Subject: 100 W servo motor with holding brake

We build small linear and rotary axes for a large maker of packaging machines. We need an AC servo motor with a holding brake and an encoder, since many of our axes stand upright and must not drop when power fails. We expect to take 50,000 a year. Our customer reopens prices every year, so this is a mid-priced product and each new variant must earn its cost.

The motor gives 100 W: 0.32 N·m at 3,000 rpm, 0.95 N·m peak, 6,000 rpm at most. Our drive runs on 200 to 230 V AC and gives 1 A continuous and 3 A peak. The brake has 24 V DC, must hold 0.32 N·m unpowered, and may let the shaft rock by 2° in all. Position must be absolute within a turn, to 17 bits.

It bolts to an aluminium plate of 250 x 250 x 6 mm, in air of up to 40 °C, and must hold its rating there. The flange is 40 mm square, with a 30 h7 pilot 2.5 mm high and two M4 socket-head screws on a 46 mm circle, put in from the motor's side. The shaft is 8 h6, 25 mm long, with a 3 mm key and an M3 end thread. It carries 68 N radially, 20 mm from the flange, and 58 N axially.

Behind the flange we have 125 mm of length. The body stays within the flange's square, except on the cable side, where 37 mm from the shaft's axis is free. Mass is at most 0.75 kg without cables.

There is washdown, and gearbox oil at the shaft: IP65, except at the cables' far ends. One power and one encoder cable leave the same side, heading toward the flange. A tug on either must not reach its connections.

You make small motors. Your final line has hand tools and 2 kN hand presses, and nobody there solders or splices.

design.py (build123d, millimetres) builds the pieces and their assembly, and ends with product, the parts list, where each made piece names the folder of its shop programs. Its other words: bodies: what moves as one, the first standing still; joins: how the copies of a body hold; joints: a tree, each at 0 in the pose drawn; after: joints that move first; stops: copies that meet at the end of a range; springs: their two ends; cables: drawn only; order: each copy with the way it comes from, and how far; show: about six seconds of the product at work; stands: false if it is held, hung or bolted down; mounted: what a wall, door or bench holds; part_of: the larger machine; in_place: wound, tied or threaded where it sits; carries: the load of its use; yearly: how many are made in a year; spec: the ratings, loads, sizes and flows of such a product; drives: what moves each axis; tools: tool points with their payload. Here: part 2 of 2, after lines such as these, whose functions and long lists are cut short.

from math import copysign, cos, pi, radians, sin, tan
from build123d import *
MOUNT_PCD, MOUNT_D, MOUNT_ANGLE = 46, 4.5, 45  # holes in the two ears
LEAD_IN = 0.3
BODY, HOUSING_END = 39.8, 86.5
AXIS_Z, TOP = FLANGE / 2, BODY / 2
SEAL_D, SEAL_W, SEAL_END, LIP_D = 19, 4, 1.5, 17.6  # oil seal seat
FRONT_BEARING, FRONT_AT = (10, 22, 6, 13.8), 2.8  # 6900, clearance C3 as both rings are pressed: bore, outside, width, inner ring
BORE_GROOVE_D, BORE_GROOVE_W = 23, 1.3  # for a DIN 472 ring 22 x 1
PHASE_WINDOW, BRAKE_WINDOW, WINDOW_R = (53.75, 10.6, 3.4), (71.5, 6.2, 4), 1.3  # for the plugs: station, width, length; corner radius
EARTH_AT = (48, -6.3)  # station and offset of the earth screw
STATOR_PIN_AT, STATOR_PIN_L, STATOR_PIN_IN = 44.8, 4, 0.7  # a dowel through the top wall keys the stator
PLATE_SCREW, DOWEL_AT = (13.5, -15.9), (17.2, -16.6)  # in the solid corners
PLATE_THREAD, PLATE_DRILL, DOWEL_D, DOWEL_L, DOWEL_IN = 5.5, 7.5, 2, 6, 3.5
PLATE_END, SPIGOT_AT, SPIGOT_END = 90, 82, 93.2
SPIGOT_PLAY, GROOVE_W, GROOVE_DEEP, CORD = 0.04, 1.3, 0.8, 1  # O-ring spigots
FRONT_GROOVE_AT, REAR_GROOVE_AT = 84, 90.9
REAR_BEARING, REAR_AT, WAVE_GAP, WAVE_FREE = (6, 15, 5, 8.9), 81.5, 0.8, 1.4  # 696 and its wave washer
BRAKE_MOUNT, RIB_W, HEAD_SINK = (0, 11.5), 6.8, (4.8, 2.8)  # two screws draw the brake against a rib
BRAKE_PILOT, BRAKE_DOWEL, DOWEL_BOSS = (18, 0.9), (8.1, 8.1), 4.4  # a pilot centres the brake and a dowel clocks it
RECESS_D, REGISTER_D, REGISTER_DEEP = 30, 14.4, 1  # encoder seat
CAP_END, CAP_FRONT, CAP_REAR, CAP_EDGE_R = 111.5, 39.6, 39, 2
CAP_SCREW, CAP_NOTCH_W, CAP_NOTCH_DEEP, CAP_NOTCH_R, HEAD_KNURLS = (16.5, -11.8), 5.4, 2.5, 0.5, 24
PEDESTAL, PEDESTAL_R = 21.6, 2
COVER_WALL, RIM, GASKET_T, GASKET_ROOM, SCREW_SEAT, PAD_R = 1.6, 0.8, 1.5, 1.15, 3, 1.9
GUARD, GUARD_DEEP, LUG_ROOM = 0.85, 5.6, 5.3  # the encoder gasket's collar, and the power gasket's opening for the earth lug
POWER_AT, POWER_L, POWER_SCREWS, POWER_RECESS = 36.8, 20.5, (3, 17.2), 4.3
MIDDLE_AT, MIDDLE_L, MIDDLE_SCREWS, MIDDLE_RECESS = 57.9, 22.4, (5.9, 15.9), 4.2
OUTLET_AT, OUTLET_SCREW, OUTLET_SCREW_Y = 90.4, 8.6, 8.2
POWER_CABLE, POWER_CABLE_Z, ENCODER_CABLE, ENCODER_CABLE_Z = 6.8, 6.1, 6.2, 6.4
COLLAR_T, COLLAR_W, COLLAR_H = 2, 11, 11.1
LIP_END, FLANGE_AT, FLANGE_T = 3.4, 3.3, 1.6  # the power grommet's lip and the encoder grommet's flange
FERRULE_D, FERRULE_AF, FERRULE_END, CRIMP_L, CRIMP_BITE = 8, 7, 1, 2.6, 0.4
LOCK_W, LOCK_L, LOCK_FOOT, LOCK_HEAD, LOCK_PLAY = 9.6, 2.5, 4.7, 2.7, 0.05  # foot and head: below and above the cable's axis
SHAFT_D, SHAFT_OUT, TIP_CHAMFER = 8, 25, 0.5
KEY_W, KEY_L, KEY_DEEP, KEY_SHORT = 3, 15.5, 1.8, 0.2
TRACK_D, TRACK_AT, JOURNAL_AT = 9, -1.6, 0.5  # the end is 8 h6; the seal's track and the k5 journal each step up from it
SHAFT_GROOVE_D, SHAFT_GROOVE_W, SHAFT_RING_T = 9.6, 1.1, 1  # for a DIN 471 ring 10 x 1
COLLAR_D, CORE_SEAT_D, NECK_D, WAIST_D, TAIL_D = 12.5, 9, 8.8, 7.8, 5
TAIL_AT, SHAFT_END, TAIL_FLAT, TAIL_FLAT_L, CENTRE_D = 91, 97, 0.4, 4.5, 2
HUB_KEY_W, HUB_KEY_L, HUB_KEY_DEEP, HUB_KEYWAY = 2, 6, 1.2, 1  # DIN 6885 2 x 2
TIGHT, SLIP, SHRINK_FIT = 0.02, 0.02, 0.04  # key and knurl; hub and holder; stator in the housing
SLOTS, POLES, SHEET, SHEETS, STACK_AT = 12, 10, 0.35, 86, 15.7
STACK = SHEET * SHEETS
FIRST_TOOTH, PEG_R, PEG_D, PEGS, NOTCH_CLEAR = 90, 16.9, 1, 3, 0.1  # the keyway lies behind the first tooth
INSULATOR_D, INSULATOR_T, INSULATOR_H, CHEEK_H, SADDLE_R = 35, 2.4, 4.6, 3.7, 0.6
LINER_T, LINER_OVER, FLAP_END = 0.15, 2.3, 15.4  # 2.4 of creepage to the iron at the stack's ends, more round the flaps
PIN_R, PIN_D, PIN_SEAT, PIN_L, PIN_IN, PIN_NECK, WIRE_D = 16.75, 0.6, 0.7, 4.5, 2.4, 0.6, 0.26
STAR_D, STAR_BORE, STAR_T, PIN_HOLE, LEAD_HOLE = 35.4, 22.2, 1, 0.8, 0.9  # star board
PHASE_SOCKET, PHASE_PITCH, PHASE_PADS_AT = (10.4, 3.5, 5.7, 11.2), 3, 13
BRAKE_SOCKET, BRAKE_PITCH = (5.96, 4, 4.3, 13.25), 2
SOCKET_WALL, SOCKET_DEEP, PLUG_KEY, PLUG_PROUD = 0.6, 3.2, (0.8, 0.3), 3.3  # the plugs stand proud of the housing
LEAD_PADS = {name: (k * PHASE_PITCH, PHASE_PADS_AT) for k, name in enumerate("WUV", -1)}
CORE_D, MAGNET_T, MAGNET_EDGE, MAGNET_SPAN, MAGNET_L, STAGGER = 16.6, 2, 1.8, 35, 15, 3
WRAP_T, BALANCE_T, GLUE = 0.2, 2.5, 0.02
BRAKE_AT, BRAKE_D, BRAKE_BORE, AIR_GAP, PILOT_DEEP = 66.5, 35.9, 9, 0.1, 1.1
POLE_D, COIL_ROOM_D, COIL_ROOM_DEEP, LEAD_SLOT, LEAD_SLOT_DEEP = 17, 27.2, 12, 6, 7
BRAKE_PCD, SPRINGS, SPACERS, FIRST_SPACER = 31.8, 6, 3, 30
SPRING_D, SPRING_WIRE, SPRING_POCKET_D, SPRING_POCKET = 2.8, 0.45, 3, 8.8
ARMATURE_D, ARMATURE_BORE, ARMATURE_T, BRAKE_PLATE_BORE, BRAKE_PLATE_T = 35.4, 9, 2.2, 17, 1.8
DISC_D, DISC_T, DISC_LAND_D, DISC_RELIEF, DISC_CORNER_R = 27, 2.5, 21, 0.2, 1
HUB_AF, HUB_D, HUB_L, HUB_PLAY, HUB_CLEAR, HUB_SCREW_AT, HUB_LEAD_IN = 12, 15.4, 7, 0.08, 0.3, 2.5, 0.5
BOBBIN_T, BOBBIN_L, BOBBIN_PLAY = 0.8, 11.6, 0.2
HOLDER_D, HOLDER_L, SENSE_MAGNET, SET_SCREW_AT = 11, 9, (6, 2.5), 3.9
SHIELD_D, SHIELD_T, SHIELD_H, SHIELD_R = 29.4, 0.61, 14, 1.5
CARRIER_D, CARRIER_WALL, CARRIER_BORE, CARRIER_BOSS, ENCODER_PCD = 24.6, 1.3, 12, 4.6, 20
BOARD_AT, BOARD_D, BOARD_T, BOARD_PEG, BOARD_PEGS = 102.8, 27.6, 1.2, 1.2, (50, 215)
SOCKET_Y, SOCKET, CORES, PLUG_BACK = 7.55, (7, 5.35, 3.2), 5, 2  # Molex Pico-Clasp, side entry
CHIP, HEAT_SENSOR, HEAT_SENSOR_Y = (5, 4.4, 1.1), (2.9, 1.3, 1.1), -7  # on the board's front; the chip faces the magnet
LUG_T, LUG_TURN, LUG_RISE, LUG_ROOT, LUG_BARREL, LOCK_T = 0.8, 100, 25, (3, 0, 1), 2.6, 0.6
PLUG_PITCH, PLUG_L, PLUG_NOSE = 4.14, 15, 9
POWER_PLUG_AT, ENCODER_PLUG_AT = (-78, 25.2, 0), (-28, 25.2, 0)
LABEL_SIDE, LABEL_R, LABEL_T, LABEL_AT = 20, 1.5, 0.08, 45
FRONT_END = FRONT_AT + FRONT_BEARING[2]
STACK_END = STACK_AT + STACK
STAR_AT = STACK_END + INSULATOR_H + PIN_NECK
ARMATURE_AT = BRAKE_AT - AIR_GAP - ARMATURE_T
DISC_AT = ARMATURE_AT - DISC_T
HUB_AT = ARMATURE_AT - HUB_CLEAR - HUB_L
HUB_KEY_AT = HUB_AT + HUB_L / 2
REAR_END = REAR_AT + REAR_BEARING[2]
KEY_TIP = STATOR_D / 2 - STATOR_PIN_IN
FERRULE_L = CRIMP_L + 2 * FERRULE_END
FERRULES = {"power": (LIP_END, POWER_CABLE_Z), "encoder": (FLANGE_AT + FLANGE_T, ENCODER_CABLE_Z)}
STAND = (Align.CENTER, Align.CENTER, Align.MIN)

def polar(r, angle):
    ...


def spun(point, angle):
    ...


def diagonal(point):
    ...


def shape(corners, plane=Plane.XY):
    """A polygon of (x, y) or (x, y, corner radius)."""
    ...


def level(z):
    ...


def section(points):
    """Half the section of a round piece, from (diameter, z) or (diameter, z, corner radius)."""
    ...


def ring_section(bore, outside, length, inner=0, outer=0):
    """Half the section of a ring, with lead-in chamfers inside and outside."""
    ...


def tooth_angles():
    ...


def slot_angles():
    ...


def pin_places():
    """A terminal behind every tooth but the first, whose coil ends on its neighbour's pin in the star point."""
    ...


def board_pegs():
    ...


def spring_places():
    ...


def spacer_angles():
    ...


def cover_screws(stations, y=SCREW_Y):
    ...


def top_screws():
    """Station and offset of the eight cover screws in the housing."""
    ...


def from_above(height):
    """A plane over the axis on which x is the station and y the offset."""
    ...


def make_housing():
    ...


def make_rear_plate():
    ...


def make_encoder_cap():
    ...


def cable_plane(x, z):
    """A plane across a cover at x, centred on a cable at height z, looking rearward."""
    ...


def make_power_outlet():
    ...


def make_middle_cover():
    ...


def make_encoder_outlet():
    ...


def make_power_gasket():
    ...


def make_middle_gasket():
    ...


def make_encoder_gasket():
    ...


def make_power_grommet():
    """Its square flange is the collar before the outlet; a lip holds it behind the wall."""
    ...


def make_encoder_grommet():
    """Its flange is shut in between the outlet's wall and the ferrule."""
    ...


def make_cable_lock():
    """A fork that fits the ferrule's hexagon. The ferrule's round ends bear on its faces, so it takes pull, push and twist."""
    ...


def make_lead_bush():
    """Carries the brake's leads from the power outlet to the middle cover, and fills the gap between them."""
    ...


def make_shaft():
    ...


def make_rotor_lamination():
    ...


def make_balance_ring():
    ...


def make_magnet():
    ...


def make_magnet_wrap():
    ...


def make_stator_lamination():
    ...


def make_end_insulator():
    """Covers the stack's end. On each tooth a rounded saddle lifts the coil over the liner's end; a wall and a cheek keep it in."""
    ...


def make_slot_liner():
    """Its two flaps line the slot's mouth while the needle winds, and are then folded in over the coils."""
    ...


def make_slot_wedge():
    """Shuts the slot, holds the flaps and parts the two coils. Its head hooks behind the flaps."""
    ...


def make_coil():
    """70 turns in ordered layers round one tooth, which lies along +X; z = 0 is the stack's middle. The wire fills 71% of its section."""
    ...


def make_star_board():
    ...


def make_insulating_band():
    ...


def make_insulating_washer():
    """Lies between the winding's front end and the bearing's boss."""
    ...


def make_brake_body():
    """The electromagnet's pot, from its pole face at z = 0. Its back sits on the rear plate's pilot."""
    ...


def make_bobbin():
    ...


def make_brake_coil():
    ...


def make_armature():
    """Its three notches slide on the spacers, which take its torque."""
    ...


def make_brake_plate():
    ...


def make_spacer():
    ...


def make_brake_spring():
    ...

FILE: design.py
def make_friction_disc(stock=0.0):
    """Rubs on the outer land of each face, and slides on the hub's square, which finds a lead-in on either side."""
    r, t, land, square = DISC_RELIEF, DISC_T, DISC_LAND_D + 2 * stock, HUB_AF + HUB_PLAY
    with BuildPart() as disc:
        revolve(section([(0, r), (DISC_LAND_D - 2 * r, r), (land, -stock), (DISC_D, -stock), (DISC_D, t + stock), (land, t + stock), (DISC_LAND_D - 2 * r, t - r), (0, t - r)]), Axis.Z)
        for z, more in ((r, LEAD_IN), (r + LEAD_IN + stock, -stock), (t - r - LEAD_IN - stock, -stock), (t - r, LEAD_IN)):
            with BuildSketch(level(z)):
                RectangleRounded(square + 2 * more, square + 2 * more, DISC_CORNER_R + more, rotation=45)
        loft(ruled=True, mode=Mode.SUBTRACT)
    return disc.part


def make_brake_hub():
    """Its rear end, which enters the disc, is chamfered all round."""
    with BuildPart() as square:
        Box(HUB_AF, HUB_AF, HUB_L, rotation=(0, 0, 45), align=STAND)
        chamfer(square.edges().group_by(Axis.Z)[-1], HUB_LEAD_IN)
    with BuildPart() as hub:
        revolve(ring_section(SHAFT_D, HUB_D, HUB_L, LEAD_IN, HUB_LEAD_IN), Axis.Z)
        add(square.part, mode=Mode.INTERSECT)
        Box(SHAFT_D / 2 + HUB_KEYWAY, HUB_KEY_W, HUB_L, align=(Align.MIN, Align.CENTER, Align.MIN), mode=Mode.SUBTRACT)
        with Locations(from_above(0)), Locations((HUB_SCREW_AT, 0)):
            Cylinder(2.5 / 2, HUB_D, align=STAND, mode=Mode.SUBTRACT)
    return hub.part


# Encoder

def make_magnet_holder():
    d, t = SENSE_MAGNET
    with BuildPart() as holder:
        revolve(section([(TAIL_D + 0.4, 0), (HOLDER_D - 2 * LEAD_IN, 0), (HOLDER_D, LEAD_IN), (HOLDER_D, HOLDER_L - LEAD_IN), (HOLDER_D - 2 * LEAD_IN, HOLDER_L),
                         (d + 0.05, HOLDER_L), (d + 0.05, HOLDER_L - t), (TAIL_D, HOLDER_L - t), (TAIL_D, 0.2)]), Axis.Z)
        with Locations(from_above(0)), Locations((SET_SCREW_AT, 0)):
            Cylinder(2.5 / 2, HOLDER_D, align=STAND, mode=Mode.SUBTRACT)
    return holder.part


def make_encoder_shield():
    t = SHIELD_T
    with BuildPart() as shield:
        revolve(section([(REGISTER_D + 0.2, 0), (SHIELD_D, 0, SHIELD_R + t), (SHIELD_D, SHIELD_H), (SHIELD_D - 2 * t, SHIELD_H), (SHIELD_D - 2 * t, t, SHIELD_R), (REGISTER_D + 0.2, t)]), Axis.Z)
        with PolarLocations(ENCODER_PCD / 2, 2):
            Hole(2.2 / 2)
    return shield.part


def make_encoder_carrier():
    """Its register centres the board on the rear plate, and two pegs clock the board."""
    height, w, register = BOARD_AT - PLATE_END - SHIELD_T, CARRIER_WALL, -SHIELD_T - REGISTER_DEEP + 0.2
    with BuildPart() as carrier:
        revolve(section([(CARRIER_BORE, register), (REGISTER_D - 0.2, register), (REGISTER_D - 0.15, 0), (CARRIER_D, 0), (CARRIER_D - 0.3, height),
                         (CARRIER_D - 2 * w - 0.3, height), (CARRIER_D - 2 * w - 0.6, w, 0.6), (CARRIER_BORE + 0.1, w)]), Axis.Z)
        with PolarLocations(ENCODER_PCD / 2, 2):
            Cone(CARRIER_BOSS / 2 - 0.05, CARRIER_BOSS / 2 - 0.2, height, align=STAND)
            Cone(2.2 / 2, 2.45 / 2, height, align=STAND, mode=Mode.SUBTRACT)
        with Locations(level(height)), Locations(*board_pegs()):
            Cone(BOARD_PEG / 2 - 0.08, BOARD_PEG / 2 - 0.11, BOARD_T, align=STAND)
    return carrier.part


def make_encoder_board():
    with BuildPart() as board:
        with BuildSketch():
            Circle(BOARD_D / 2)
            with PolarLocations(ENCODER_PCD / 2, 2):
                Circle(2.2 / 2, mode=Mode.SUBTRACT)
            with Locations(*board_pegs()):
                Circle(BOARD_PEG / 2, mode=Mode.SUBTRACT)
        extrude(amount=BOARD_T)
    return board.part


# Bought parts

def inner_ring(bore, outside, width, ring):
    with BuildPart() as inner:
        revolve(ring_section(bore, ring, width, inner=0.2), Axis.Z)
    return inner.part


def outer_ring(bore, outside, width, ring):
    """With the balls and both seals."""
    race = outside - (ring - bore) * 0.8
    with BuildPart() as outer:
        revolve(section([(ring + 0.1, 0.3), (race, 0.3), (race, 0), (outside, 0, 0.3), (outside, width, 0.3), (race, width), (race, width - 0.3), (ring + 0.1, width - 0.3)]), Axis.Z)
    return outer.part


def make_bore_ring():
    with BuildPart() as ring:
        with BuildSketch():
            Circle(BORE_GROOVE_D / 2)
            Circle(9.2, mode=Mode.SUBTRACT)
            with PolarLocations(9, 2, 70, 40, endpoint=True):
                Circle(1.8)
                Circle(0.9, mode=Mode.SUBTRACT)
            Rectangle(3.4, BORE_GROOVE_D, align=(Align.CENTER, Align.MIN), mode=Mode.SUBTRACT)
        extrude(amount=1)
    return ring.part


def make_shaft_ring():
    with BuildPart() as ring:
        with BuildSketch():
            Circle(6.5)
            with PolarLocations(6.7, 2, 72, 36, endpoint=True):
                Circle(1.5)
                Circle(0.75, mode=Mode.SUBTRACT)
            Circle(SHAFT_GROOVE_D / 2, mode=Mode.SUBTRACT)
            Rectangle(1, SHAFT_GROOVE_D, align=(Align.CENTER, Align.MIN), mode=Mode.SUBTRACT)
        extrude(amount=SHAFT_RING_T)
    return ring.part


def make_wave_washer():
    """Three waves, drawn at its free height, into the bearing and the plate that it presses apart."""
    t = 0.2
    rims = [Edge.make_spline([Vector(*polar(d / 2, a), (WAVE_GAP - t) / 2 + (WAVE_FREE - t) / 2 * sin(radians(3 * a))) for a in range(0, 360, 15)], periodic=True) for d in (12.2, 14.8)]
    with BuildPart() as washer:
        add(Solid.extrude(Face.make_surface_from_curves(*rims), (0, 0, t)))
    return washer.part


def make_oil_seal():
    """Its closed back lies at z = 0, against the housing; the lip and the open side face the load."""
    with BuildPart() as seal:
        revolve(section([(TRACK_D + 1.8, 0), (SEAL_D, 0), (SEAL_D, SEAL_W), (SEAL_D - 2, SEAL_W), (SEAL_D - 2, 1.2), (TRACK_D + 3.4, 1.2),
                         (TRACK_D + 2.4, 3), (TRACK_D + 0.6, 3), (TRACK_D - 0.2, 2.3), (TRACK_D + 1.8, 0.8)]), Axis.Z)
    return seal.part


def o_ring(bore):
    with BuildPart() as ring:
        Torus((bore + CORD) / 2, CORD / 2)
    return ring.part


def make_key():
    """Form C: one end round, one square."""
    with BuildPart() as key:
        with BuildSketch():
            SlotOverall(2 * KEY_L, KEY_W)
            split(bisect_by=Plane.YZ)
        extrude(amount=KEY_W)
        chamfer(key.edges().group_by(Axis.Z)[-1], 0.2)
    return key.part


def make_hub_key():
    with BuildPart() as key:
        with BuildSketch():
            SlotOverall(HUB_KEY_L, HUB_KEY_W)
        extrude(amount=HUB_KEY_W)
    return key.part


def pin(d, length, chamfered=0.1):
    with BuildPart() as part:
        Cylinder(d / 2, length, align=STAND)
        chamfer(part.edges().filter_by(GeomType.CIRCLE), chamfered)
    return part.part


def socket_screw(d, length, knurls=0):
    head, key = {2: (3.8, 1.5), 2.5: (4.5, 2)}[d]
    with BuildPart() as screw:
        revolve(section([(0, -length), (0.76 * d, -length), (d, 0.12 * d - length), (d, 0), (head, 0), (head, 0.9 * d), (head - 0.16 * d, d), (0, d)]), Axis.Z)
        with BuildSketch(level(d)):
            RegularPolygon(key / 2, 6, major_radius=False)
        extrude(amount=-0.55 * d, mode=Mode.SUBTRACT)
        if knurls:
            with Locations(level(0.2 * d)), PolarLocations(head / 2, knurls):
                Box(0.16, 0.16, d, rotation=(0, 0, 45), align=STAND, mode=Mode.SUBTRACT)
    return screw.part


def pan_screw(d, length):
    head, height = {2: (4, 1.6), 2.5: (5, 2.1)}[d]
    with BuildPart() as screw:
        revolve(section([(0, -length), (0.76 * d, -length), (d, 0.12 * d - length), (d, 0), (head, 0), (head, height, 0.55 * height), (0, height)]), Axis.Z)
        with BuildSketch(level(height)):
            Rectangle(1.05 * d, 0.25 * d)
            Rectangle(0.25 * d, 1.05 * d)
        extrude(amount=-0.6 * height, mode=Mode.SUBTRACT)
    return screw.part


def make_set_screw():
    with BuildPart() as screw:
        revolve(section([(0, -3), (1.9, -3), (2.5, -2.7), (2.5, 0), (0, 0)]), Axis.Z)
        with BuildSketch():
            RegularPolygon(1.3 / 2, 6, major_radius=False)
        extrude(amount=-1.17, mode=Mode.SUBTRACT)
    return screw.part


def make_lock_washer():
    """Drawn pressed flat."""
    with BuildPart() as washer:
        revolve(ring_section(2.6, 5.1, LOCK_T), Axis.Z)
        Box(5, 0.2, LOCK_T, align=(Align.MIN, Align.CENTER, Align.MIN), mode=Mode.SUBTRACT)
    return washer.part


def ferrule(cable):
    """Drawn as crimped: the die leaves a hexagon between two round ends, and bites into the jacket."""
    with BuildPart() as sleeve:
        Cylinder(FERRULE_D / 2, FERRULE_L, align=STAND)
        with BuildSketch(level(FERRULE_END)):
            Circle(FERRULE_D)
            RegularPolygon(FERRULE_AF / 2, 6, major_radius=False, rotation=30, mode=Mode.SUBTRACT)
        extrude(amount=CRIMP_L, mode=Mode.SUBTRACT)
        revolve(section([(0, 0), (cable, 0), (cable - CRIMP_BITE, FERRULE_END), (cable - CRIMP_BITE, FERRULE_END + CRIMP_L), (cable, FERRULE_L), (0, FERRULE_L)]), Axis.Z, mode=Mode.SUBTRACT)
    return sleeve.part


def plug_outline(socket):
    """A plug's section, with a key rib off its middle."""
    width, thick = socket[0] - 2 * SOCKET_WALL, socket[1] - 2 * SOCKET_WALL
    with BuildSketch() as outline:
        RectangleRounded(thick, width, 0.3)
        with Locations((-thick / 2, width / 4)):
            Rectangle(2 * PLUG_KEY[1], PLUG_KEY[0])
    return outline.sketch


def header(socket, tails=()):
    """A shrouded header that stands on z = 0 with its mouth up. Its solder tails point along -X."""
    width, thick, height, foot = socket
    with BuildPart() as shroud:
        Box(thick, width, height, align=STAND)
        with BuildSketch(level(height)):
            add(plug_outline(socket))
        extrude(amount=-SOCKET_DEEP, mode=Mode.SUBTRACT)
        for y, z in tails:
            with Locations(Plane((-thick / 2, y, z - foot), z_dir=(-1, 0, 0))):
                Cylinder(PIN_D / 2, STAR_T, align=STAND)
    return shroud.part


def header_plug(socket):
    """In its header's coordinates. Its nose is chamfered, and its back stands out of the housing for the fingers."""
    height, foot = socket[2:]
    with BuildPart() as plug:
        with BuildSketch(level(height - SOCKET_DEEP)):
            add(plug_outline(socket))
        extrude(amount=TOP + PLUG_PROUD - foot - height + SOCKET_DEEP)
        chamfer(plug.edges().group_by(Axis.Z)[0], 0.25)
    return plug.part


def make_earth_lug():
    with BuildPart() as lug:
        with BuildSketch():
            Circle(2.5)
            Rectangle(3.6, 1.8, align=(Align.MIN, Align.CENTER))
            Circle(2.7 / 2, mode=Mode.SUBTRACT)
        extrude(amount=LUG_T)
        with Locations(Plane(LUG_ROOT, z_dir=(cos(radians(LUG_RISE)), 0, sin(radians(LUG_RISE))))):
            Cylinder(1, LUG_BARREL, align=STAND)
            Cylinder(0.6, LUG_BARREL, align=STAND, mode=Mode.SUBTRACT)
    return lug.part


def chip(size):
    """Stands on z = 0. Its leads aren't drawn."""
    with BuildPart() as body:
        Box(*size, align=STAND)
    return body.part


def make_warning_label():
    with BuildPart() as label:
        extrude(shape([(*polar(LABEL_SIDE / 3 ** 0.5, a), LABEL_R) for a in (90, 210, 330)]), amount=LABEL_T, dir=(0, 0, 1))
    return label.part


def make_encoder_socket():
    """Its mouth looks along +Y."""
    with BuildPart() as socket:
        Box(*SOCKET, align=STAND)
        with Locations((0, SOCKET[1] / 2, 0.5)):
            Box(CORES + 0.6, 3, 2, align=(Align.CENTER, Align.MAX, Align.MIN), mode=Mode.SUBTRACT)
    return socket.part


def make_board_plug():
    """With the thumb pad of its latch."""
    with BuildPart() as plug:
        with Locations((0, 0, 0.5)):
            Box(CORES + 0.6, 3, 2, align=(Align.CENTER, Align.MAX, Align.MIN))
        with Locations((0, 0, 0.2)):
            Box(SOCKET[0], PLUG_BACK, 2.6, align=(Align.CENTER, Align.MIN, Align.MIN))
            Box(3, PLUG_BACK, SOCKET[2] + 0.2, align=(Align.CENTER, Align.MIN, Align.MIN))
    return plug.part


def cable_plug(key_row, columns=2, rows=3):
    """Lies on z = 0, with its cable at x = 0 and its keyed nose along +X."""
    width, height = columns * PLUG_PITCH + 1.4, rows * PLUG_PITCH + 1.4
    with BuildPart() as plug:
        Box(PLUG_L, width, height, align=(Align.MIN, Align.CENTER, Align.MIN))
        fillet(plug.edges().filter_by(Axis.X), 0.8)
        with BuildSketch(cable_plane(PLUG_L, height / 2)):
            with GridLocations(PLUG_PITCH, PLUG_PITCH, columns, rows):
                RectangleRounded(3.5, 3.5, 1.2)
                Circle(1, mode=Mode.SUBTRACT)
            with Locations((PLUG_PITCH * (columns - 1) / 2 + 1.9, PLUG_PITCH * key_row)):
                Rectangle(1, 1.2)
        extrude(amount=PLUG_NOSE)
        latch = [(7, 0), (10, 0), (10, 1.4), (20, 1.4), (20, 0.4), (22, 1.4), (22, 2.6), (3, 2.6), (3, 1.4), (7, 1.4)]
        extrude(shape([(x, height + z) for x, z in latch], Plane.XZ), amount=2, both=True)
    return plug.part


# Places in the product: the shaft lies along +x, with the flange face at x = 0

AXIS = Location(Plane((0, 0, AXIS_Z), x_dir=(0, -1, 0), z_dir=(-1, 0, 0)))
FORWARD = Rot(0, 180, 0)
FRONT, REAR, UP, BELOW = [1, 0, 0], [-1, 0, 0], [0, 0, 1], [0, 0, -1]


def station(s, turn=0, at=(0, 0)):
    return AXIS * Pos(*at, s) * Rot(0, 0, turn)


def on_top(s, offset=0, height=TOP):
    return AXIS * Location(from_above(height)) * Pos(s, offset, 0)


def point(s, offset=0, height=0):
    return [-s, -offset, AXIS_Z + height]


OUTLET_SCREWS = cover_screws([OUTLET_AT + OUTLET_SCREW], OUTLET_SCREW_Y)
ENCODER_SCREWS = diagonal((ENCODER_PCD / 2, 0))
POWER_Z, ENCODER_Z = TOP + POWER_CABLE_Z, PEDESTAL + ENCODER_CABLE_Z
POWER_ANCHOR, ENCODER_ANCHOR = POWER_AT + FERRULES["power"][0], OUTLET_AT + FERRULES["encoder"][0]
PHASE_PLACE, BRAKE_PLACE = on_top(PHASE_WINDOW[0], height=PHASE_SOCKET[3]), on_top(BRAKE_WINDOW[0], height=BRAKE_SOCKET[3])

if __name__ == "__main__":
    stator_lamination, rotor_lamination, magnet = make_stator_lamination(), make_rotor_lamination(), make_magnet()
    insulator, liner, coil, terminal_pin = make_end_insulator(), make_slot_liner(), make_coil(), pin(PIN_D, PIN_L)
    balance_ring, spring, spacer = make_balance_ring(), make_brake_spring(), make_spacer()
    cover_screw, brake_screw, encoder_screw = pan_screw(2, 5), socket_screw(2, 10), socket_screw(2, 18)
    plate_screw, cap_screw, set_screw = socket_screw(2.5, 8), socket_screw(2.5, 22, HEAD_KNURLS), make_set_screw()
    wedge, cable_lock, dowel = make_slot_wedge(), make_cable_lock(), pin(DOWEL_D, DOWEL_L, 0.2)
    assembly = Compound(children=[
        AXIS * make_housing(),  # Housing-1
        AXIS * make_rear_plate(),  # Rear plate-1
        station(PLATE_END) * make_encoder_cap(),  # Encoder cap-1
        on_top(POWER_AT) * make_power_outlet(),  # Power outlet-1
        on_top(MIDDLE_AT) * make_middle_cover(),  # Middle cover-1
        on_top(OUTLET_AT, height=PEDESTAL) * make_encoder_outlet(),  # Encoder outlet-1
        on_top(POWER_AT) * make_power_gasket(),  # Power gasket-1
        on_top(MIDDLE_AT) * make_middle_gasket(),  # Middle gasket-1
        on_top(OUTLET_AT, height=PEDESTAL) * make_encoder_gasket(),  # Encoder gasket-1
        station(POWER_AT, at=(0, POWER_Z)) * make_power_grommet(),  # Power grommet-1
        station(OUTLET_AT + FLANGE_AT, at=(0, ENCODER_Z)) * make_encoder_grommet(),  # Encoder grommet-1
        station(POWER_ANCHOR, at=(0, POWER_Z)) * ferrule(POWER_CABLE),  # Power ferrule-1
        station(ENCODER_ANCHOR, at=(0, ENCODER_Z)) * ferrule(ENCODER_CABLE),  # Encoder ferrule-1
        *[station(s + (FERRULE_L - LOCK_L) / 2, at=(0, z)) * cable_lock for s, z in ((POWER_ANCHOR, POWER_Z), (ENCODER_ANCHOR, ENCODER_Z))],  # Cable lock
        station((POWER_AT + POWER_L + MIDDLE_AT) / 2, at=(0, POWER_Z)) * make_lead_bush(),  # Lead bush-1
        *[on_top(s, y, TOP + SCREW_SEAT) * cover_screw for s, y in top_screws()],  # Cover screw
        *[on_top(s, y, PEDESTAL + SCREW_SEAT) * cover_screw for s, y in OUTLET_SCREWS],  # Cover screw
        *[station(PLATE_END, at=p) * plate_screw for p in diagonal(PLATE_SCREW)],  # Plate screw
        *[station(PLATE_END - HEAD_SINK[1], at=p) * plate_screw for p in diagonal(BRAKE_MOUNT)],  # Plate screw
        *[station(CAP_END - CAP_NOTCH_DEEP, at=p) * cap_screw for p in diagonal(CAP_SCREW)],  # Cap screw
        station(HOUSING_END - DOWEL_IN, at=DOWEL_AT) * dowel,  # Dowel-1
        station(SPIGOT_AT - DOWEL_L / 2, at=BRAKE_DOWEL) * dowel,  # Dowel-2
        on_top(STATOR_PIN_AT, height=KEY_TIP) * pin(DOWEL_D, STATOR_PIN_L, 0.2),  # Stator pin-1
        station(FRONT_GROOVE_AT + GROOVE_W / 2) * o_ring(34.5),  # Housing O-ring-1
        station(REAR_GROOVE_AT + GROOVE_W / 2) * o_ring(32.5),  # Cap O-ring-1
        station(SEAL_END) * FORWARD * make_oil_seal(),  # Oil seal-1
        on_top(*EARTH_AT) * Rot(0, 0, LUG_TURN) * make_earth_lug(),  # Earth lug-1
        on_top(*EARTH_AT, TOP + LUG_T) * make_lock_washer(),  # Lock washer-1
        on_top(*EARTH_AT, TOP + LUG_T + LOCK_T) * pan_screw(2.5, 4),  # Earth screw-1
        station(FRONT_AT) * outer_ring(*FRONT_BEARING),  # Front bearing outer-1
        station(FRONT_AT) * inner_ring(*FRONT_BEARING),  # Front bearing inner-1
        station(REAR_AT) * outer_ring(*REAR_BEARING),  # Rear bearing outer-1
        station(REAR_AT) * inner_ring(*REAR_BEARING),  # Rear bearing inner-1
        station(FRONT_END) * make_bore_ring(),  # Bore ring-1
        station(FRONT_AT - SHAFT_RING_T) * make_shaft_ring(),  # Shaft ring-1
        station(REAR_END) * make_wave_washer(),  # Wave washer-1
        AXIS * make_shaft(),  # Shaft-1
        on_top(KEY_SHORT - SHAFT_OUT, height=SHAFT_D / 2 - KEY_DEEP) * make_key(),  # Key-1
        *[station(STACK_AT + k * SHEET) * rotor_lamination for k in range(SHEETS)],  # Rotor lamination
        *[station(s) * FORWARD * balance_ring for s in (STACK_AT, STACK_END + BALANCE_T)],  # Balance ring
        *[station(s, k * 360 / POLES + turn) * magnet for s, turn in ((STACK_AT, 0), (STACK_END - MAGNET_L, STAGGER)) for k in range(POLES)],  # Magnet
        station(STACK_AT - BALANCE_T) * make_magnet_wrap(),  # Magnet wrap-1
        *[station(STACK_AT + k * SHEET) * stator_lamination for k in range(SHEETS)],  # Stator lamination
        station(STACK_AT) * FORWARD * insulator,  # End insulator-1
        station(STACK_END) * insulator,  # End insulator-2
        *[station(STACK_AT - LINER_OVER, a) * liner for a in slot_angles()],  # Slot liner
        *[station(STACK_AT - LINER_OVER, a) * wedge for a in slot_angles()],  # Slot wedge
        *[station(STACK_AT + STACK / 2, a) * coil for a in tooth_angles()],  # Coil
        *[station(STAR_AT - PIN_NECK - PIN_IN, at=p) * terminal_pin for p in pin_places()],  # Terminal pin
        station(STAR_AT) * make_star_board(),  # Star board-1
        station(STACK_END) * make_insulating_band(),  # Insulating band-1
        station(STACK_AT - INSULATOR_H - LINER_T) * make_insulating_washer(),  # Insulating washer-1
        PHASE_PLACE * header(PHASE_SOCKET, LEAD_PADS.values()),  # Phase socket-1
        PHASE_PLACE * header_plug(PHASE_SOCKET),  # Phase plug-1
        BRAKE_PLACE * header(BRAKE_SOCKET),  # Brake socket-1
        BRAKE_PLACE * header_plug(BRAKE_SOCKET),  # Brake plug-1
        station(BRAKE_AT) * make_brake_body(),  # Brake body-1
        station(BRAKE_AT + COIL_ROOM_DEEP - BOBBIN_L) * make_bobbin(),  # Bobbin-1
        station(BRAKE_AT + COIL_ROOM_DEEP - BOBBIN_L + BOBBIN_T + 0.1) * make_brake_coil(),  # Brake coil-1
        *[station(BRAKE_AT - AIR_GAP, at=p) * spring for p in spring_places()],  # Brake spring
        *[station(DISC_AT, at=polar(BRAKE_PCD / 2, a)) * spacer for a in spacer_angles()],  # Spacer
        station(ARMATURE_AT) * make_armature(),  # Armature-1
        station(DISC_AT) * make_friction_disc(),  # Friction disc-1
        station(DISC_AT - BRAKE_PLATE_T) * make_brake_plate(),  # Brake plate-1
        *[station(DISC_AT - BRAKE_PLATE_T, at=polar(BRAKE_PCD / 2, a)) * FORWARD * brake_screw for a in spacer_angles()],  # Brake screw
        station(HUB_AT, 90) * make_brake_hub(),  # Brake hub-1
        on_top(HUB_KEY_AT, height=SHAFT_D / 2 - HUB_KEY_DEEP) * make_hub_key(),  # Hub key-1
        station(TAIL_AT) * make_magnet_holder(),  # Magnet holder-1
        on_top(TAIL_AT + SET_SCREW_AT, height=TAIL_D / 2 - TAIL_FLAT + 3) * set_screw,  # Set screw-1
        station(HUB_AT, 90) * Location(from_above((SHAFT_D - SLIP) / 2 + 3)) * Pos(HUB_SCREW_AT, 0, 0) * set_screw,  # Set screw-2
        station(TAIL_AT + HOLDER_L - SENSE_MAGNET[1]) * pin(*SENSE_MAGNET, 0.2),  # Encoder magnet-1
        station(PLATE_END) * make_encoder_shield(),  # Encoder shield-1
        station(PLATE_END + SHIELD_T) * make_encoder_carrier(),  # Encoder carrier-1
        station(BOARD_AT) * make_encoder_board(),  # Encoder board-1
        station(BOARD_AT) * FORWARD * chip(CHIP),  # Encoder chip-1
        station(BOARD_AT, at=(0, HEAT_SENSOR_Y)) * FORWARD * chip(HEAT_SENSOR),  # Temperature sensor-1
        *[station(BOARD_AT + BOARD_T, at=p) * encoder_screw for p in ENCODER_SCREWS],  # Encoder screw
        station(BOARD_AT + BOARD_T, at=(0, SOCKET_Y)) * make_encoder_socket(),  # Encoder socket-1
        station(BOARD_AT + BOARD_T, at=(0, SOCKET_Y + SOCKET[1] / 2)) * make_board_plug(),  # Board plug-1
        Location(POWER_PLUG_AT, (0, 0, 180)) * cable_plug(1),  # Power plug-1
        Location(ENCODER_PLUG_AT, (0, 0, 0)) * cable_plug(-1),  # Encoder plug-1
        station(LABEL_AT) * Location(Plane((TOP, 0, 0), x_dir=(0, 0, -1), z_dir=(1, 0, 0))) * make_warning_label(),  # Warning label-1
    ])


def copies(name, count):
    return [f"{name}-{k + 1}" for k in range(count)]


def made(name, material, finish, **more):
    return {name: {"folder": name.lower().replace(" ", "_"), "material": material, "finish": finish, **more}}


def bought(name, what, material=None, finish=None, grams=None, **more):
    given = {"bought": what, "material": material, "finish": finish, "grams": grams, **more}
    return {name: {k: v for k, v in given.items() if v is not None}}


def put(names, way, travel):
    return {"put": names if isinstance(names, list) else [names], "from": way, "travel": travel}


def lead(d, finish, *stops):
    """A cable through (station, offset, height, direction), the direction in the same three terms."""
    return {"d": d, "finish": finish, "through": [["frame", point(s, y, z), [-way[0], -way[1], way[2]]] for s, y, z, way in stops]}


def wire(*stops):
    """A length of winding wire through (distance behind the stack, radius, angle, direction as rearward, outward, round)."""
    return lead(WIRE_D, "copper", *[(STACK_END + s, *polar(r, a), (way[0], *spun(way[1:], a))) for s, r, a, way in stops])


def upright_loop(s, height, y0, y1):
    """A turn of slack about a point, entered and left at its top while heading rearward; it drifts from offset y0 to y1."""
    return [(s + up * LEAD_BEND, y0 + (y1 - y0) * k / 4, height + back * LEAD_BEND, (back, 0, -up)) for k in range(5) for back, up in [polar(1, 90 * k)]]


def flat_loop(s, offset, heights):
    """Slack that lies on a gasket, a quarter turn for each height, entered while heading rearward."""
    return [(s + side * LEAD_BEND, offset - back * LEAD_BEND, height, (back, side, 0)) for k, height in enumerate(heights) for back, side in [polar(1, 90 * k)]]


STATOR_SHEETS, ROTOR_SHEETS = copies("Stator lamination", SHEETS), copies("Rotor lamination", SHEETS)
MAGNETS, COILS, LINERS, PINS = copies("Magnet", 2 * POLES), copies("Coil", SLOTS), copies("Slot liner", SLOTS), copies("Terminal pin", SLOTS - 1)

WEDGES = copies("Slot wedge", SLOTS)
BLACK_PAINT, BLACK_PLASTIC, BLACK_RUBBER = "#1c1b1d paint", "#232325 plastic", "black rubber"
BACK, DOWN, AHEAD = (1, 0, 0), (0, 0, -1), (-1, 0, 0)
JACKET_END, ENCODER_JACKET_END = POWER_ANCHOR + FERRULE_L, ENCODER_ANCHOR + FERRULE_L
LEAD_D, LEAD_BEND, PLUG_TOP, SOCKET_AT, BOARD_PLUG_Y = 0.9, 2.9, TOP + PLUG_PROUD, BOARD_AT + BOARD_T + 1.5, SOCKET_Y + SOCKET[1] / 2 + PLUG_BACK
PLUG_Z = 1.5 * PLUG_PITCH + 0.7 - AXIS_Z
LUG_WAY = (*polar(cos(radians(LUG_RISE)), LUG_TURN), sin(radians(LUG_RISE)))
LUG_MOUTH = [a + b + c * LUG_BARREL for a, b, c in zip((*EARTH_AT, TOP), spun(LUG_ROOT, LUG_TURN), LUG_WAY)]

product = {
    "name": "AC servo motor, 100 W, 40 mm flange, with holding brake",
    "yearly": 50000,
    "part_of": "servo axis of a machine or robot",
    "pieces": {
        **made("Housing", "aluminium A380", BLACK_PAINT, inside="aluminium"),  # pilot, flange face and the earth lug's seat are masked and stay bright
        **made("Rear plate", "aluminium A380", BLACK_PAINT),
        **made("Encoder cap", "aluminium A380", BLACK_PAINT),
        **made("Power outlet", "PA6-GF30 V0", BLACK_PLASTIC),
        **made("Middle cover", "PA6-GF30 V0", BLACK_PLASTIC),
        **made("Encoder outlet", "PA6-GF30 V0", BLACK_PLASTIC),
        **made("Power gasket", "rubber NBR", BLACK_RUBBER),
        **made("Middle gasket", "rubber NBR", BLACK_RUBBER),
        **made("Encoder gasket", "rubber NBR", BLACK_RUBBER),
        **made("Power grommet", "rubber NBR", BLACK_RUBBER),
        **made("Encoder grommet", "rubber NBR", BLACK_RUBBER),
        **made("Lead bush", "rubber NBR", BLACK_RUBBER),
        **made("Cable lock", "PA6-GF30 V0", BLACK_PLASTIC),
        **made("Shaft", "steel C45", "steel"),
        **made("Rotor lamination", "electrical steel M270-35A", "steel"),
        **made("Balance ring", "brass C360", "brass"),
        **made("Stator lamination", "electrical steel M270-35A", "steel"),
        **made("End insulator", "PPS-GF40", "#d8c9a0 plastic"),
        **made("Star board", "FR4", "green plastic"),
        **made("Brake body", "mild steel S235", "zinc steel"),
        **made("Bobbin", "PBT-GF30 V0", "white plastic"),
        **made("Brake spring", "spring steel", "steel"),
        **made("Spacer", "cold-heading steel C10C", "zinc steel"),
        **made("Armature", "steel DC01", "zinc steel"),
        **made("Friction disc", "bakelite", "#5a4630 plastic"),  # a phenolic friction compound with a static friction of 0.4
        **made("Brake plate", "steel DC01", "zinc steel"),
        **made("Brake hub", "free-cutting steel 11SMnPb30", "blackened steel"),
        **made("Magnet holder", "brass C360", "brass"),
        **made("Encoder shield", "steel DC01", "zinc steel"),
        **made("Encoder carrier", "PBT-GF30", "black plastic"),
        **made("Encoder board", "FR4", "green plastic"),
        # All screws but the earth screw are fitted with threadlocker
        **bought("Cover screw", "ISO7045 M2x5", finish="blackened steel"),
        **bought("Plate screw", "ISO4762 M2.5x8"),
        **bought("Cap screw", "ISO4762 M2.5x22", finish="blackened steel"),
        **bought("Brake screw", "ISO4762 M2x10"),
        **bought("Encoder screw", "ISO4762 M2x18"),
        **bought("Earth screw", "ISO7045 M2.5x4"),
        **bought("Lock washer", "spring lock washer DIN 127 B 2.5", "spring steel", "zinc steel", 0.05),
        **bought("Set screw", "ISO4026 M2.5x3"),
        **bought("Dowel", "ISO2338 2x6"),
        **bought("Stator pin", "ISO2338 2x4"),
        **bought("Housing O-ring", "ORING 34.5x1", "rubber NBR"),
        **bought("Cap O-ring", "ORING 32.5x1", "rubber NBR"),
        **bought("Oil seal", "radial shaft seal 9 x 19 x 4", "rubber NBR", BLACK_RUBBER, 1),
        **bought("Front bearing outer", "BEARING 6900"),  # clearance C3
        **bought("Front bearing inner", "BEARING 6900"),
        **bought("Rear bearing outer", "BEARING 696"),
        **bought("Rear bearing inner", "BEARING 696"),
        **bought("Bore ring", "retaining ring DIN 472 22 x 1", "spring steel", "blackened steel", 1.1, flexible=True),
        **bought("Shaft ring", "retaining ring DIN 471 10 x 1", "spring steel", "blackened steel", 0.4, flexible=True),
        **bought("Wave washer", "wave spring washer for a 15 mm bearing, 14.8 x 12.2 x 0.2, 1.4 free, 14 N at 1.0", "spring steel", "steel", 0.1, flexible=True),
        **bought("Key", "parallel key DIN 6885 C 3 x 3, cut to 15.5", "steel C45", "steel", 1.1),
        **bought("Hub key", "parallel key DIN 6885 A 2 x 2 x 6", "steel C45", "steel", 0.2),
        **bought("Magnet", "NdFeB arc magnet N45SH, 6.1 x 2 x 15, edges 1.8, nickel plated", "neodymium", "nickel", 1.2),
        **bought("Magnet wrap", "resin-impregnated glass banding tape 0.2", "glass fibre", "#c9b66b plastic", 0.8),
        **bought("Coil", "enamelled copper wire 0.26, class F, 70 turns, 1.83 ohm", "copper", "copper", 2.7),
        **bought("Slot liner", "creased slot insulation paper, DMD 0.15, class F", "PET", "white plastic", 0.15),
        **bought("Slot wedge", "pultruded glass-polyester slot wedge, T section, class F, cut to length", "glass fibre", "#c9b66b plastic", 0.25),
        **bought("Insulating band", "adhesive insulation tape, DMD 0.15, class F", "PET", "white plastic", 0.2),
        **bought("Insulating washer", "adhesive insulation washer, DMD 0.15, class F", "PET", "white plastic", 0.1),
        **bought("Terminal pin", "tinned terminal pin 0.6 x 4.5", "brass", "tin", 0.01),
        **bought("Brake coil", "enamelled copper wire 0.15, class F, 1190 turns, 83 ohm, 24 V 0.29 A", "copper", "copper", 13),
        **bought("Encoder magnet", "MAGNET 6x2.5"),  # magnetised across its diameter
        # Both chips are moulded in epoxy
        **bought("Encoder chip", "magnetic angle sensor chip, absolute within a turn, 21 bits, 125 C", "FR4", BLACK_PLASTIC, 0.05),
        **bought("Temperature sensor", "temperature sensor chip, 125 C", "FR4", BLACK_PLASTIC, 0.01),
        **bought("Earth lug", "crimp ring terminal M2.5 for 0.2 to 0.5 mm2", "copper", "tin", 0.2),
        **bought("Power ferrule", "crimp ferrule for a 6.8 cable, hexagon 7", "brass", "tin", 0.45),
        **bought("Encoder ferrule", "crimp ferrule for a 6.2 cable, hexagon 7", "brass", "tin", 0.65),
        **bought("Encoder socket", "Molex Pico-Clasp socket 202396-0507, 5 ways, 105 C", "PA6", "white plastic", 0.1),
        **bought("Board plug", "Molex Pico-Clasp latching plug 501330-0500, 5 ways, 105 C", "PBT-GF30", "white plastic", 0.1),
        **bought("Phase socket", "keyed right-angle header, 3 ways at 3 mm, 300 V 5 A, 125 C", "PPS-GF40", BLACK_PLASTIC, 0.3),
        **bought("Phase plug", "keyed crimp plug, 3 ways at 3 mm, 300 V 5 A, 125 C", "PBT-GF30 V0", "white plastic", 0.3),
        **bought("Brake socket", "keyed header, 2 ways at 2 mm, 100 V 2 A, 125 C", "PPS-GF40", BLACK_PLASTIC, 0.15),
        **bought("Brake plug", "keyed crimp plug, 2 ways at 2 mm, 100 V 2 A, 125 C", "PBT-GF30 V0", "white plastic", 0.15),
        **bought("Power plug", "Mini-Universal Mate-N-Lok plug, 6 ways, 600 V 9 A", "PA6", "white plastic", 3),
        **bought("Encoder plug", "Mini-Universal Mate-N-Lok plug, 6 ways, second keying", "PA6", "white plastic", 3),
        **bought("Warning label", "hot-surface warning label, ISO 7010 W017, triangle of 20, adhesive polyester for 120 C", "PET", "#f5c400 plastic", 0.02),
    },
    "bodies": {
        "frame": ["Housing-1"],
        # The friction disc turns with the rotor, but floats along its hub when the brake is released
        "rotor": ["Shaft-1", "Key-1", *ROTOR_SHEETS, *MAGNETS, *copies("Balance ring", 2), "Magnet wrap-1", "Front bearing inner-1", "Rear bearing inner-1",
                  "Shaft ring-1", "Brake hub-1", "Hub key-1", "Friction disc-1", "Magnet holder-1", *copies("Set screw", 2), "Encoder magnet-1"],
        "armature": ["Armature-1"],
    },
    "joins": [
        # Both stacks are bonded by the varnish on their sheets, and the wound stator is dipped. The rotor's core is pressed on a knurl.
        # At 120 C, which the front bearing stands, the housing has 0.04 of play on the stator, and an arbor in its bore slides it in along the dowel.
        # A carbide die holds the sheets to 0.01, and the stack goes in wet with retaining compound.
        # Cold, the fit puts about 100 MPa into the wall at the reliefs; at rated load 0.02 of it is left, and the dowel keys it besides.
        *[[a, b, "glue"] for sheets in (STATOR_SHEETS, ROTOR_SHEETS) for a, b in zip(sheets, sheets[1:])],
        *[[sheet, "Housing-1", "press"] for sheet in STATOR_SHEETS],
        *[[sheet, "Shaft-1", "press"] for sheet in ROTOR_SHEETS],
        ["End insulator-1", STATOR_SHEETS[0], "glue"], ["End insulator-2", STATOR_SHEETS[-1], "glue"],
        *[[c, "End insulator-2", "tie"] for c in COILS],  # each is wound round a tooth and both insulators, then varnished
        *[[w, liner, "glue"] for w, liner in zip(WEDGES, LINERS)],  # by the dip's varnish
        *[[p, "End insulator-2", "glue"] for p in PINS],
        *[[p, "Star board-1", "solder"] for p in PINS],
        ["Insulating band-1", "Star board-1", "glue"], ["Insulating washer-1", "End insulator-1", "glue"],
        ["Phase socket-1", "Star board-1", "solder"], ["Brake socket-1", "Brake body-1", "glue"],  # the brake's header is potted with its coil
        # Each magnet is held by its bed of epoxy on the core; only its end against the ring is listed
        *[[m, f"Balance ring-{k // POLES + 1}", "glue"] for k, m in enumerate(MAGNETS)],
        *[[r, other, how] for r in copies("Balance ring", 2) for other, how in (("Shaft-1", "press"), ("Magnet wrap-1", "glue"))],
        # Bearings, seal and dowels are drawn at their nominal sizes: journals k5, seats M7 and H7, seal 0.2 over, dowels m6
        *[[part, "Shaft-1", "press"] for part in ("Key-1", "Front bearing inner-1", "Rear bearing inner-1")],
        *[[part, "Housing-1", "press"] for part in ("Front bearing outer-1", "Oil seal-1", "Dowel-1", "Stator pin-1")],
        ["Dowel-2", "Rear plate-1", "press"],
        ["Bore ring-1", "Housing-1", "snap"], ["Shaft ring-1", "Shaft-1", "snap"],
        ["Bobbin-1", "Brake body-1", "glue"], ["Brake coil-1", "Bobbin-1", "linked"],
        ["Encoder magnet-1", "Magnet holder-1", "glue"],
        *[[part, "Encoder board-1", "solder"] for part in ("Encoder socket-1", "Encoder chip-1", "Temperature sensor-1")],
        ["Warning label-1", "Housing-1", "glue"],
        # The board's plug has a latch, and the other two a friction lock
        ["Board plug-1", "Encoder socket-1", "press"], ["Phase plug-1", "Phase socket-1", "press"], ["Brake plug-1", "Brake socket-1", "press"],
        ["Power grommet-1", "Power outlet-1", "press"], ["Encoder grommet-1", "Encoder outlet-1", "press"],
        ["Lead bush-1", "Power outlet-1", "press"], ["Lead bush-1", "Middle cover-1", "press"],
    ],
    "joints": [
        {"name": "shaft", "type": "hinge", "on": "frame", "moves": "rotor", "at": point(0), "axis": FRONT, "after": {"brake": AIR_GAP}},
        {"name": "brake", "type": "slide", "on": "frame", "moves": "armature", "at": point(ARMATURE_AT), "axis": REAR, "range": [0, AIR_GAP]},
    ],
    "stops": [{"joint": "brake", "at": 0, "between": ["Armature-1", "Friction disc-1"]}, {"joint": "brake", "at": AIR_GAP, "between": ["Armature-1", "Brake body-1"]}],
    "springs": [{"copy": f"Brake spring-{k + 1}", "from": ["armature", point(BRAKE_AT - AIR_GAP, *p)], "to": ["frame", point(BRAKE_AT + SPRING_POCKET, *p)]} for k, p in enumerate(spring_places())],
    # 0.34 N m/A warm, and 22 V per 1000 rpm cold: rated 0.32 N m at 1 A, peak 0.95 N m at 3 A; 3000 rpm rated, 6000 at most
    # The brake is rated 0.32 N m, and slips at about 0.54: 56 N on two faces at 12 mm. Held, the shaft has 1.4 degrees of play.
    # At 21.6 V and 110 C its coil pulls 120 N across the widest new gap of 0.13, and still 70 N across the wear limit of 0.2.
    "drives": [{"joint": "shaft", "by": ["Coil-1", "Magnet-1"], "rated": 0.32, "peak": 0.95, "speed": 18000, "brake": True}],
    "tools": [{"on": "Shaft-1", "at": point(-20), "payload_kg": 6.9}],  # the shaft's radial load of 68 N
    # Rails, all from the drive's cabinet, which has the fuses, the overload trip and the brake's surge suppressor:
    #   U, V, W   inverter on 200 to 230 V AC, 1 A rated, 3 A peak; power cable, three leads to the phase plug, star board, twelve coils
    #   PE        power cable, green lead to the earth lug on the housing; it has the most slack, and goes taut last
    #   24 V DC   0.29 A, through the brake relay in series with the emergency stop; power cable, two leads to the brake plug and coil
    #   5 V DC    0.06 A, with the RS-485 pair and the screen; encoder cable, five leads to the socket of the encoder board
    # Each lead has a loop of slack, so that its plug or lug is fitted while the cover or cap is held aside.
    "cables": [
        lead(POWER_CABLE, BLACK_RUBBER, (JACKET_END, 0, POWER_Z, AHEAD), (POWER_AT - COLLAR_T, 0, POWER_Z, AHEAD), (19, -2, 28.5, (-0.91, -0.28, 0.3)),
             (5, -22, 33.3, (0, -1, 0)), (26, -43, 25.5, (0.95, 0, -0.3)), (52, -35, 4, (0.35, 0.35, -0.87)),
             (-POWER_PLUG_AT[0], -POWER_PLUG_AT[1], PLUG_Z, BACK)),
        lead(ENCODER_CABLE, BLACK_RUBBER, (ENCODER_JACKET_END, 0, ENCODER_Z, AHEAD), (OUTLET_AT + 1.5, 0, ENCODER_Z, (-1, 0, 0.08)), (79, -3, 31.6, (-0.83, -0.4, 0.38)),
             (69.5, -21, 35.5, (0, -1, 0)), (74, -44, 14, (0.05, -0.2, -1)), (57, -40, -13, (-0.85, 0.5, -0.15)),
             (-ENCODER_PLUG_AT[0], -ENCODER_PLUG_AT[1], PLUG_Z, AHEAD)),
        *[lead(LEAD_D, colour, (JACKET_END, 0.45 * y - 0.8, POWER_Z + 1.8, BACK), *upright_loop(JACKET_END + 3.6, POWER_Z + 0.2, 0.7 * y - 1.5, 0.7 * y - 0.5),
               (PHASE_WINDOW[0], y, PLUG_TOP + 1, DOWN), (PHASE_WINDOW[0], y, PLUG_TOP, DOWN))
          for (y, _), colour in zip(LEAD_PADS.values(), ("blue plastic", "red plastic", "white plastic"))],
        lead(LEAD_D, "green plastic", (JACKET_END, 1.7, POWER_Z - 1.6, BACK), *flat_loop(JACKET_END + 3.7, 5, [POWER_Z - 1.9 - 0.28 * k for k in range(8)]),
             (*LUG_MOUTH, [-v for v in LUG_WAY])),
        *[lead(LEAD_D, colour, (JACKET_END, 2.2, POWER_Z + side / 2, BACK), (PHASE_WINDOW[0] - 3, 2.2, POWER_Z + side / 2, BACK), (MIDDLE_AT - 2, 0.5, POWER_Z + side / 2, BACK),
               (MIDDLE_AT + 2, 0.2 * side, POWER_Z + side / 2, BACK), *upright_loop(MIDDLE_AT + 7.5, POWER_Z - 1, 0.6 * side, 1.7 * side),
               (BRAKE_WINDOW[0], side * BRAKE_PITCH / 2, PLUG_TOP, DOWN))
          for side, colour in ((-1, "yellow plastic"), (1, "brown plastic"))],
        *[lead(0.15, "copper", (BRAKE_AT + 1.5, y, COIL_ROOM_D / 2 - 0.5, (0, 0, 1)), (BRAKE_WINDOW[0] - BRAKE_SOCKET[1] / 2, y, BRAKE_SOCKET[3] + 1.3, BACK))
          for y in (-BRAKE_PITCH / 2, BRAKE_PITCH / 2)],
        *[lead(0.7, colour, (ENCODER_JACKET_END, 0.9 * k, ENCODER_Z, BACK), (SOCKET_AT + 0.3, 0.9 * k, PEDESTAL + 1, DOWN), (SOCKET_AT + 1.4, 0.9 * k, PEDESTAL - GUARD_DEEP, (0.4, 0, -1)),
               (SOCKET_AT + 2.9, 0.8 * k - 2, 11.4 - 0.4 * k, (0.1, -1, -1)),
               *[(SOCKET_AT + s, *polar(10.5 - 0.8 * k, a), (0, *polar(1, a + 90))) for s, a in ((3, 160), (3, 230), (2.6, 300), (1.8, 10))],
               (SOCKET_AT + 0.5 * k, k + 2.6, BOARD_PLUG_Y + 2.5 - 0.35 * k, (0, -1, 0)), (SOCKET_AT, k, BOARD_PLUG_Y, DOWN))
          for k, colour in enumerate(("grey plastic", "white plastic", "blue plastic", "black plastic", "red plastic"), -2)],
        # Neighbouring coils are wound in pairs from one wire, whose ends are wrapped round the necks of two pins
        *[wire((3.9, 13.8, a, (1, 0.8, 0)), (INSULATOR_H + PIN_NECK / 2, PIN_R - PIN_D / 2, a, (0, 1, 0))) for a in tooth_angles()[1:]],
        wire((3.9, 13.8, FIRST_TOOTH, (1, 0, 1)), (INSULATOR_H + PIN_NECK / 2, 15, slot_angles()[0], (0, 0.4, 1)), (INSULATOR_H + PIN_NECK / 2, PIN_R - PIN_D / 2, tooth_angles()[1], (0, 0.5, 1))),
        *[wire((4, 14.4, a - 10, (1, 0, 0.7)), (INSULATOR_H + PIN_NECK / 2, 14.4, a, (0, 0, 1)), (4, 14.4, a + 10, (-1, 0, 0.7))) for a in slot_angles()[1::2]],
    ],
    "order": [
        {"group": "stator", "steps": [
            {"put": [STATOR_SHEETS[0]]}, *[put(sheet, REAR, 5) for sheet in STATOR_SHEETS[1:]],
            put("End insulator-1", FRONT, 10), put("End insulator-2", REAR, 10), put(LINERS, REAR, 40), put(PINS, REAR, 10),
            {"put": COILS, "in_place": "wound"}, put(WEDGES, REAR, 45), put("Insulating washer-1", FRONT, 10),
            put("Star board-1", REAR, 10), put("Phase socket-1", REAR, 10), {"put": ["Insulating band-1"], "in_place": "wound"}]},
        {"group": "brake coil", "steps": [{"put": ["Bobbin-1"]}, {"put": ["Brake coil-1"], "in_place": "wound"}]},
        {"group": "brake", "steps": [
            {"put": ["Brake body-1"]}, put("@brake coil", FRONT, 15), put("Brake socket-1", UP, 10), put(copies("Brake spring", SPRINGS), FRONT, 15), put("Armature-1", FRONT, 10),
            put(copies("Spacer", SPACERS), FRONT, 10), put("Friction disc-1", FRONT, 10), put("Brake plate-1", FRONT, 10), put(copies("Brake screw", SPACERS), FRONT, 15)]},
        {"group": "rear plate", "steps": [
            {"put": ["Rear plate-1"]}, put("Dowel-2", FRONT, 10), put("Housing O-ring-1", FRONT, 10), put("Cap O-ring-1", REAR, 10), put("Wave washer-1", FRONT, 10)]},
        {"group": "rotor", "steps": [
            {"put": ["Shaft-1"]}, put("Balance ring-1", REAR, 90), *[put(sheet, REAR, 90) for sheet in ROTOR_SHEETS], put("Balance ring-2", REAR, 60),
            *[put(m, [0, *spun((-1, 0), -(k * 360 / POLES + k // POLES * STAGGER))], 10) for k, m in enumerate(MAGNETS)],
            {"put": ["Magnet wrap-1"], "in_place": "wound"}, put("Hub key-1", UP, 10), put("Brake hub-1", REAR, 45), put("Set screw-2", [0, 1, 0], 10),
            # The brake goes over its hub on the bench, released through its header, and is screwed to the plate before either enters the housing
            put("@brake", REAR, 45), put(["Rear bearing outer-1", "Rear bearing inner-1"], REAR, 20), put("@rear plate", REAR, 20), put(["Plate screw-3", "Plate screw-4"], REAR, 20)]},
        {"group": "holder", "steps": [{"put": ["Magnet holder-1"]}, put("Encoder magnet-1", REAR, 10)]},
        {"group": "board", "steps": [{"put": ["Encoder board-1"]}, put(["Encoder chip-1", "Temperature sensor-1"], FRONT, 10), put("Encoder socket-1", REAR, 10)]},
        # A cable is threaded through its grommet, crimped outside the outlet and drawn back; the lock then slides in from below
        {"group": "covers", "steps": [{"put": ["Power outlet-1"]}, put("Power grommet-1", FRONT, 10), put("Power ferrule-1", BELOW, 15), put("Cable lock-1", BELOW, 15),
                                      put("Lead bush-1", REAR, 10), put("Middle cover-1", REAR, 10)]},
        {"group": "outlet", "steps": [{"put": ["Encoder outlet-1"]}, put("Encoder grommet-1", FRONT, 10), put("Encoder ferrule-1", BELOW, 15), put("Cable lock-2", BELOW, 15)]},
        {"group": "cap", "steps": [{"put": ["Encoder cap-1"]}, put("Encoder gasket-1", UP, 10), put("@outlet", UP, 15), put(copies("Cover screw", 10)[8:], UP, 20)]},
        # The shop that solders the stators fits the housing out as far as the stator; the final line begins with the rotor
        {"put": ["Housing-1"]}, put("Dowel-1", REAR, 10), put("Stator pin-1", UP, 10),
        put(["Front bearing outer-1", "Front bearing inner-1"], REAR, 90), put("Bore ring-1", REAR, 85), put("@stator", REAR, 80),
        # A sleeve backs the front bearing's inner ring while the rotor is pressed through it by its tail
        put("@rotor", REAR, 120), put(["Plate screw-1", "Plate screw-2"], REAR, 20), put("Shaft ring-1", FRONT, 35),
        put("@holder", REAR, 10), put("Set screw-1", UP, 25), put("Encoder shield-1", REAR, 15), put("Encoder carrier-1", REAR, 20),
        put("@board", REAR, 10), put(copies("Encoder screw", 2), REAR, 25),
        # The cap carries its cable; the plug hangs out of its mouth, and is latched on the open board
        put("Board plug-1", UP, 20), put("@cap", REAR, 25), put(copies("Cap screw", 2), REAR, 25),
        put(["Power gasket-1", "Middle gasket-1"], UP, 10), put("Earth lug-1", UP, 10), put("Lock washer-1", UP, 10), put("Earth screw-1", UP, 10),
        put(["Phase plug-1", "Brake plug-1"], UP, 15), put("@covers", UP, 15), put(copies("Cover screw", 8), UP, 20),
        put("Oil seal-1", FRONT, 30), put("Key-1", UP, 10), put("Warning label-1", [0, -1, 0], 10), put(["Power plug-1", "Encoder plug-1"], UP, 20),
    ],
    "show": [{"move": {"brake": AIR_GAP}, "seconds": 0.4}, {"move": {"shaft": 90}, "seconds": 0.8}, {"move": {"shaft": -90}, "seconds": 1},
             {"move": {"shaft": 1080}, "seconds": 3.4}, {"move": {"brake": 0}, "seconds": 0.4}],
    "stands": False,
    "mounted": ["Housing-1"],
    "carries": [{"on": ["Shaft-1"], "newtons": 68}],
    "spec": {
        "grams": 660,
        "volts": 220, "watts": 100, "ip": 65,
        "work": [{"drive": "brake", "by": "motor", "out": "brake", "travel": AIR_GAP, "rated": 120}],  # the electromagnet's pull at 21.6 V, 110 C and the widest new gap
        "mates": [["Housing-1", f"PCD {MOUNT_PCD}"]],
        "loads": [{"on": "Shaft-1", "newtons": 68, "way": [0, 0, -1], "at": point(-20)}, {"on": "Shaft-1", "newtons": 58, "way": REAR, "at": point(-SHAFT_OUT)},
                  {"joint": "shaft", "newton_metres": 0.95}],
    },
}
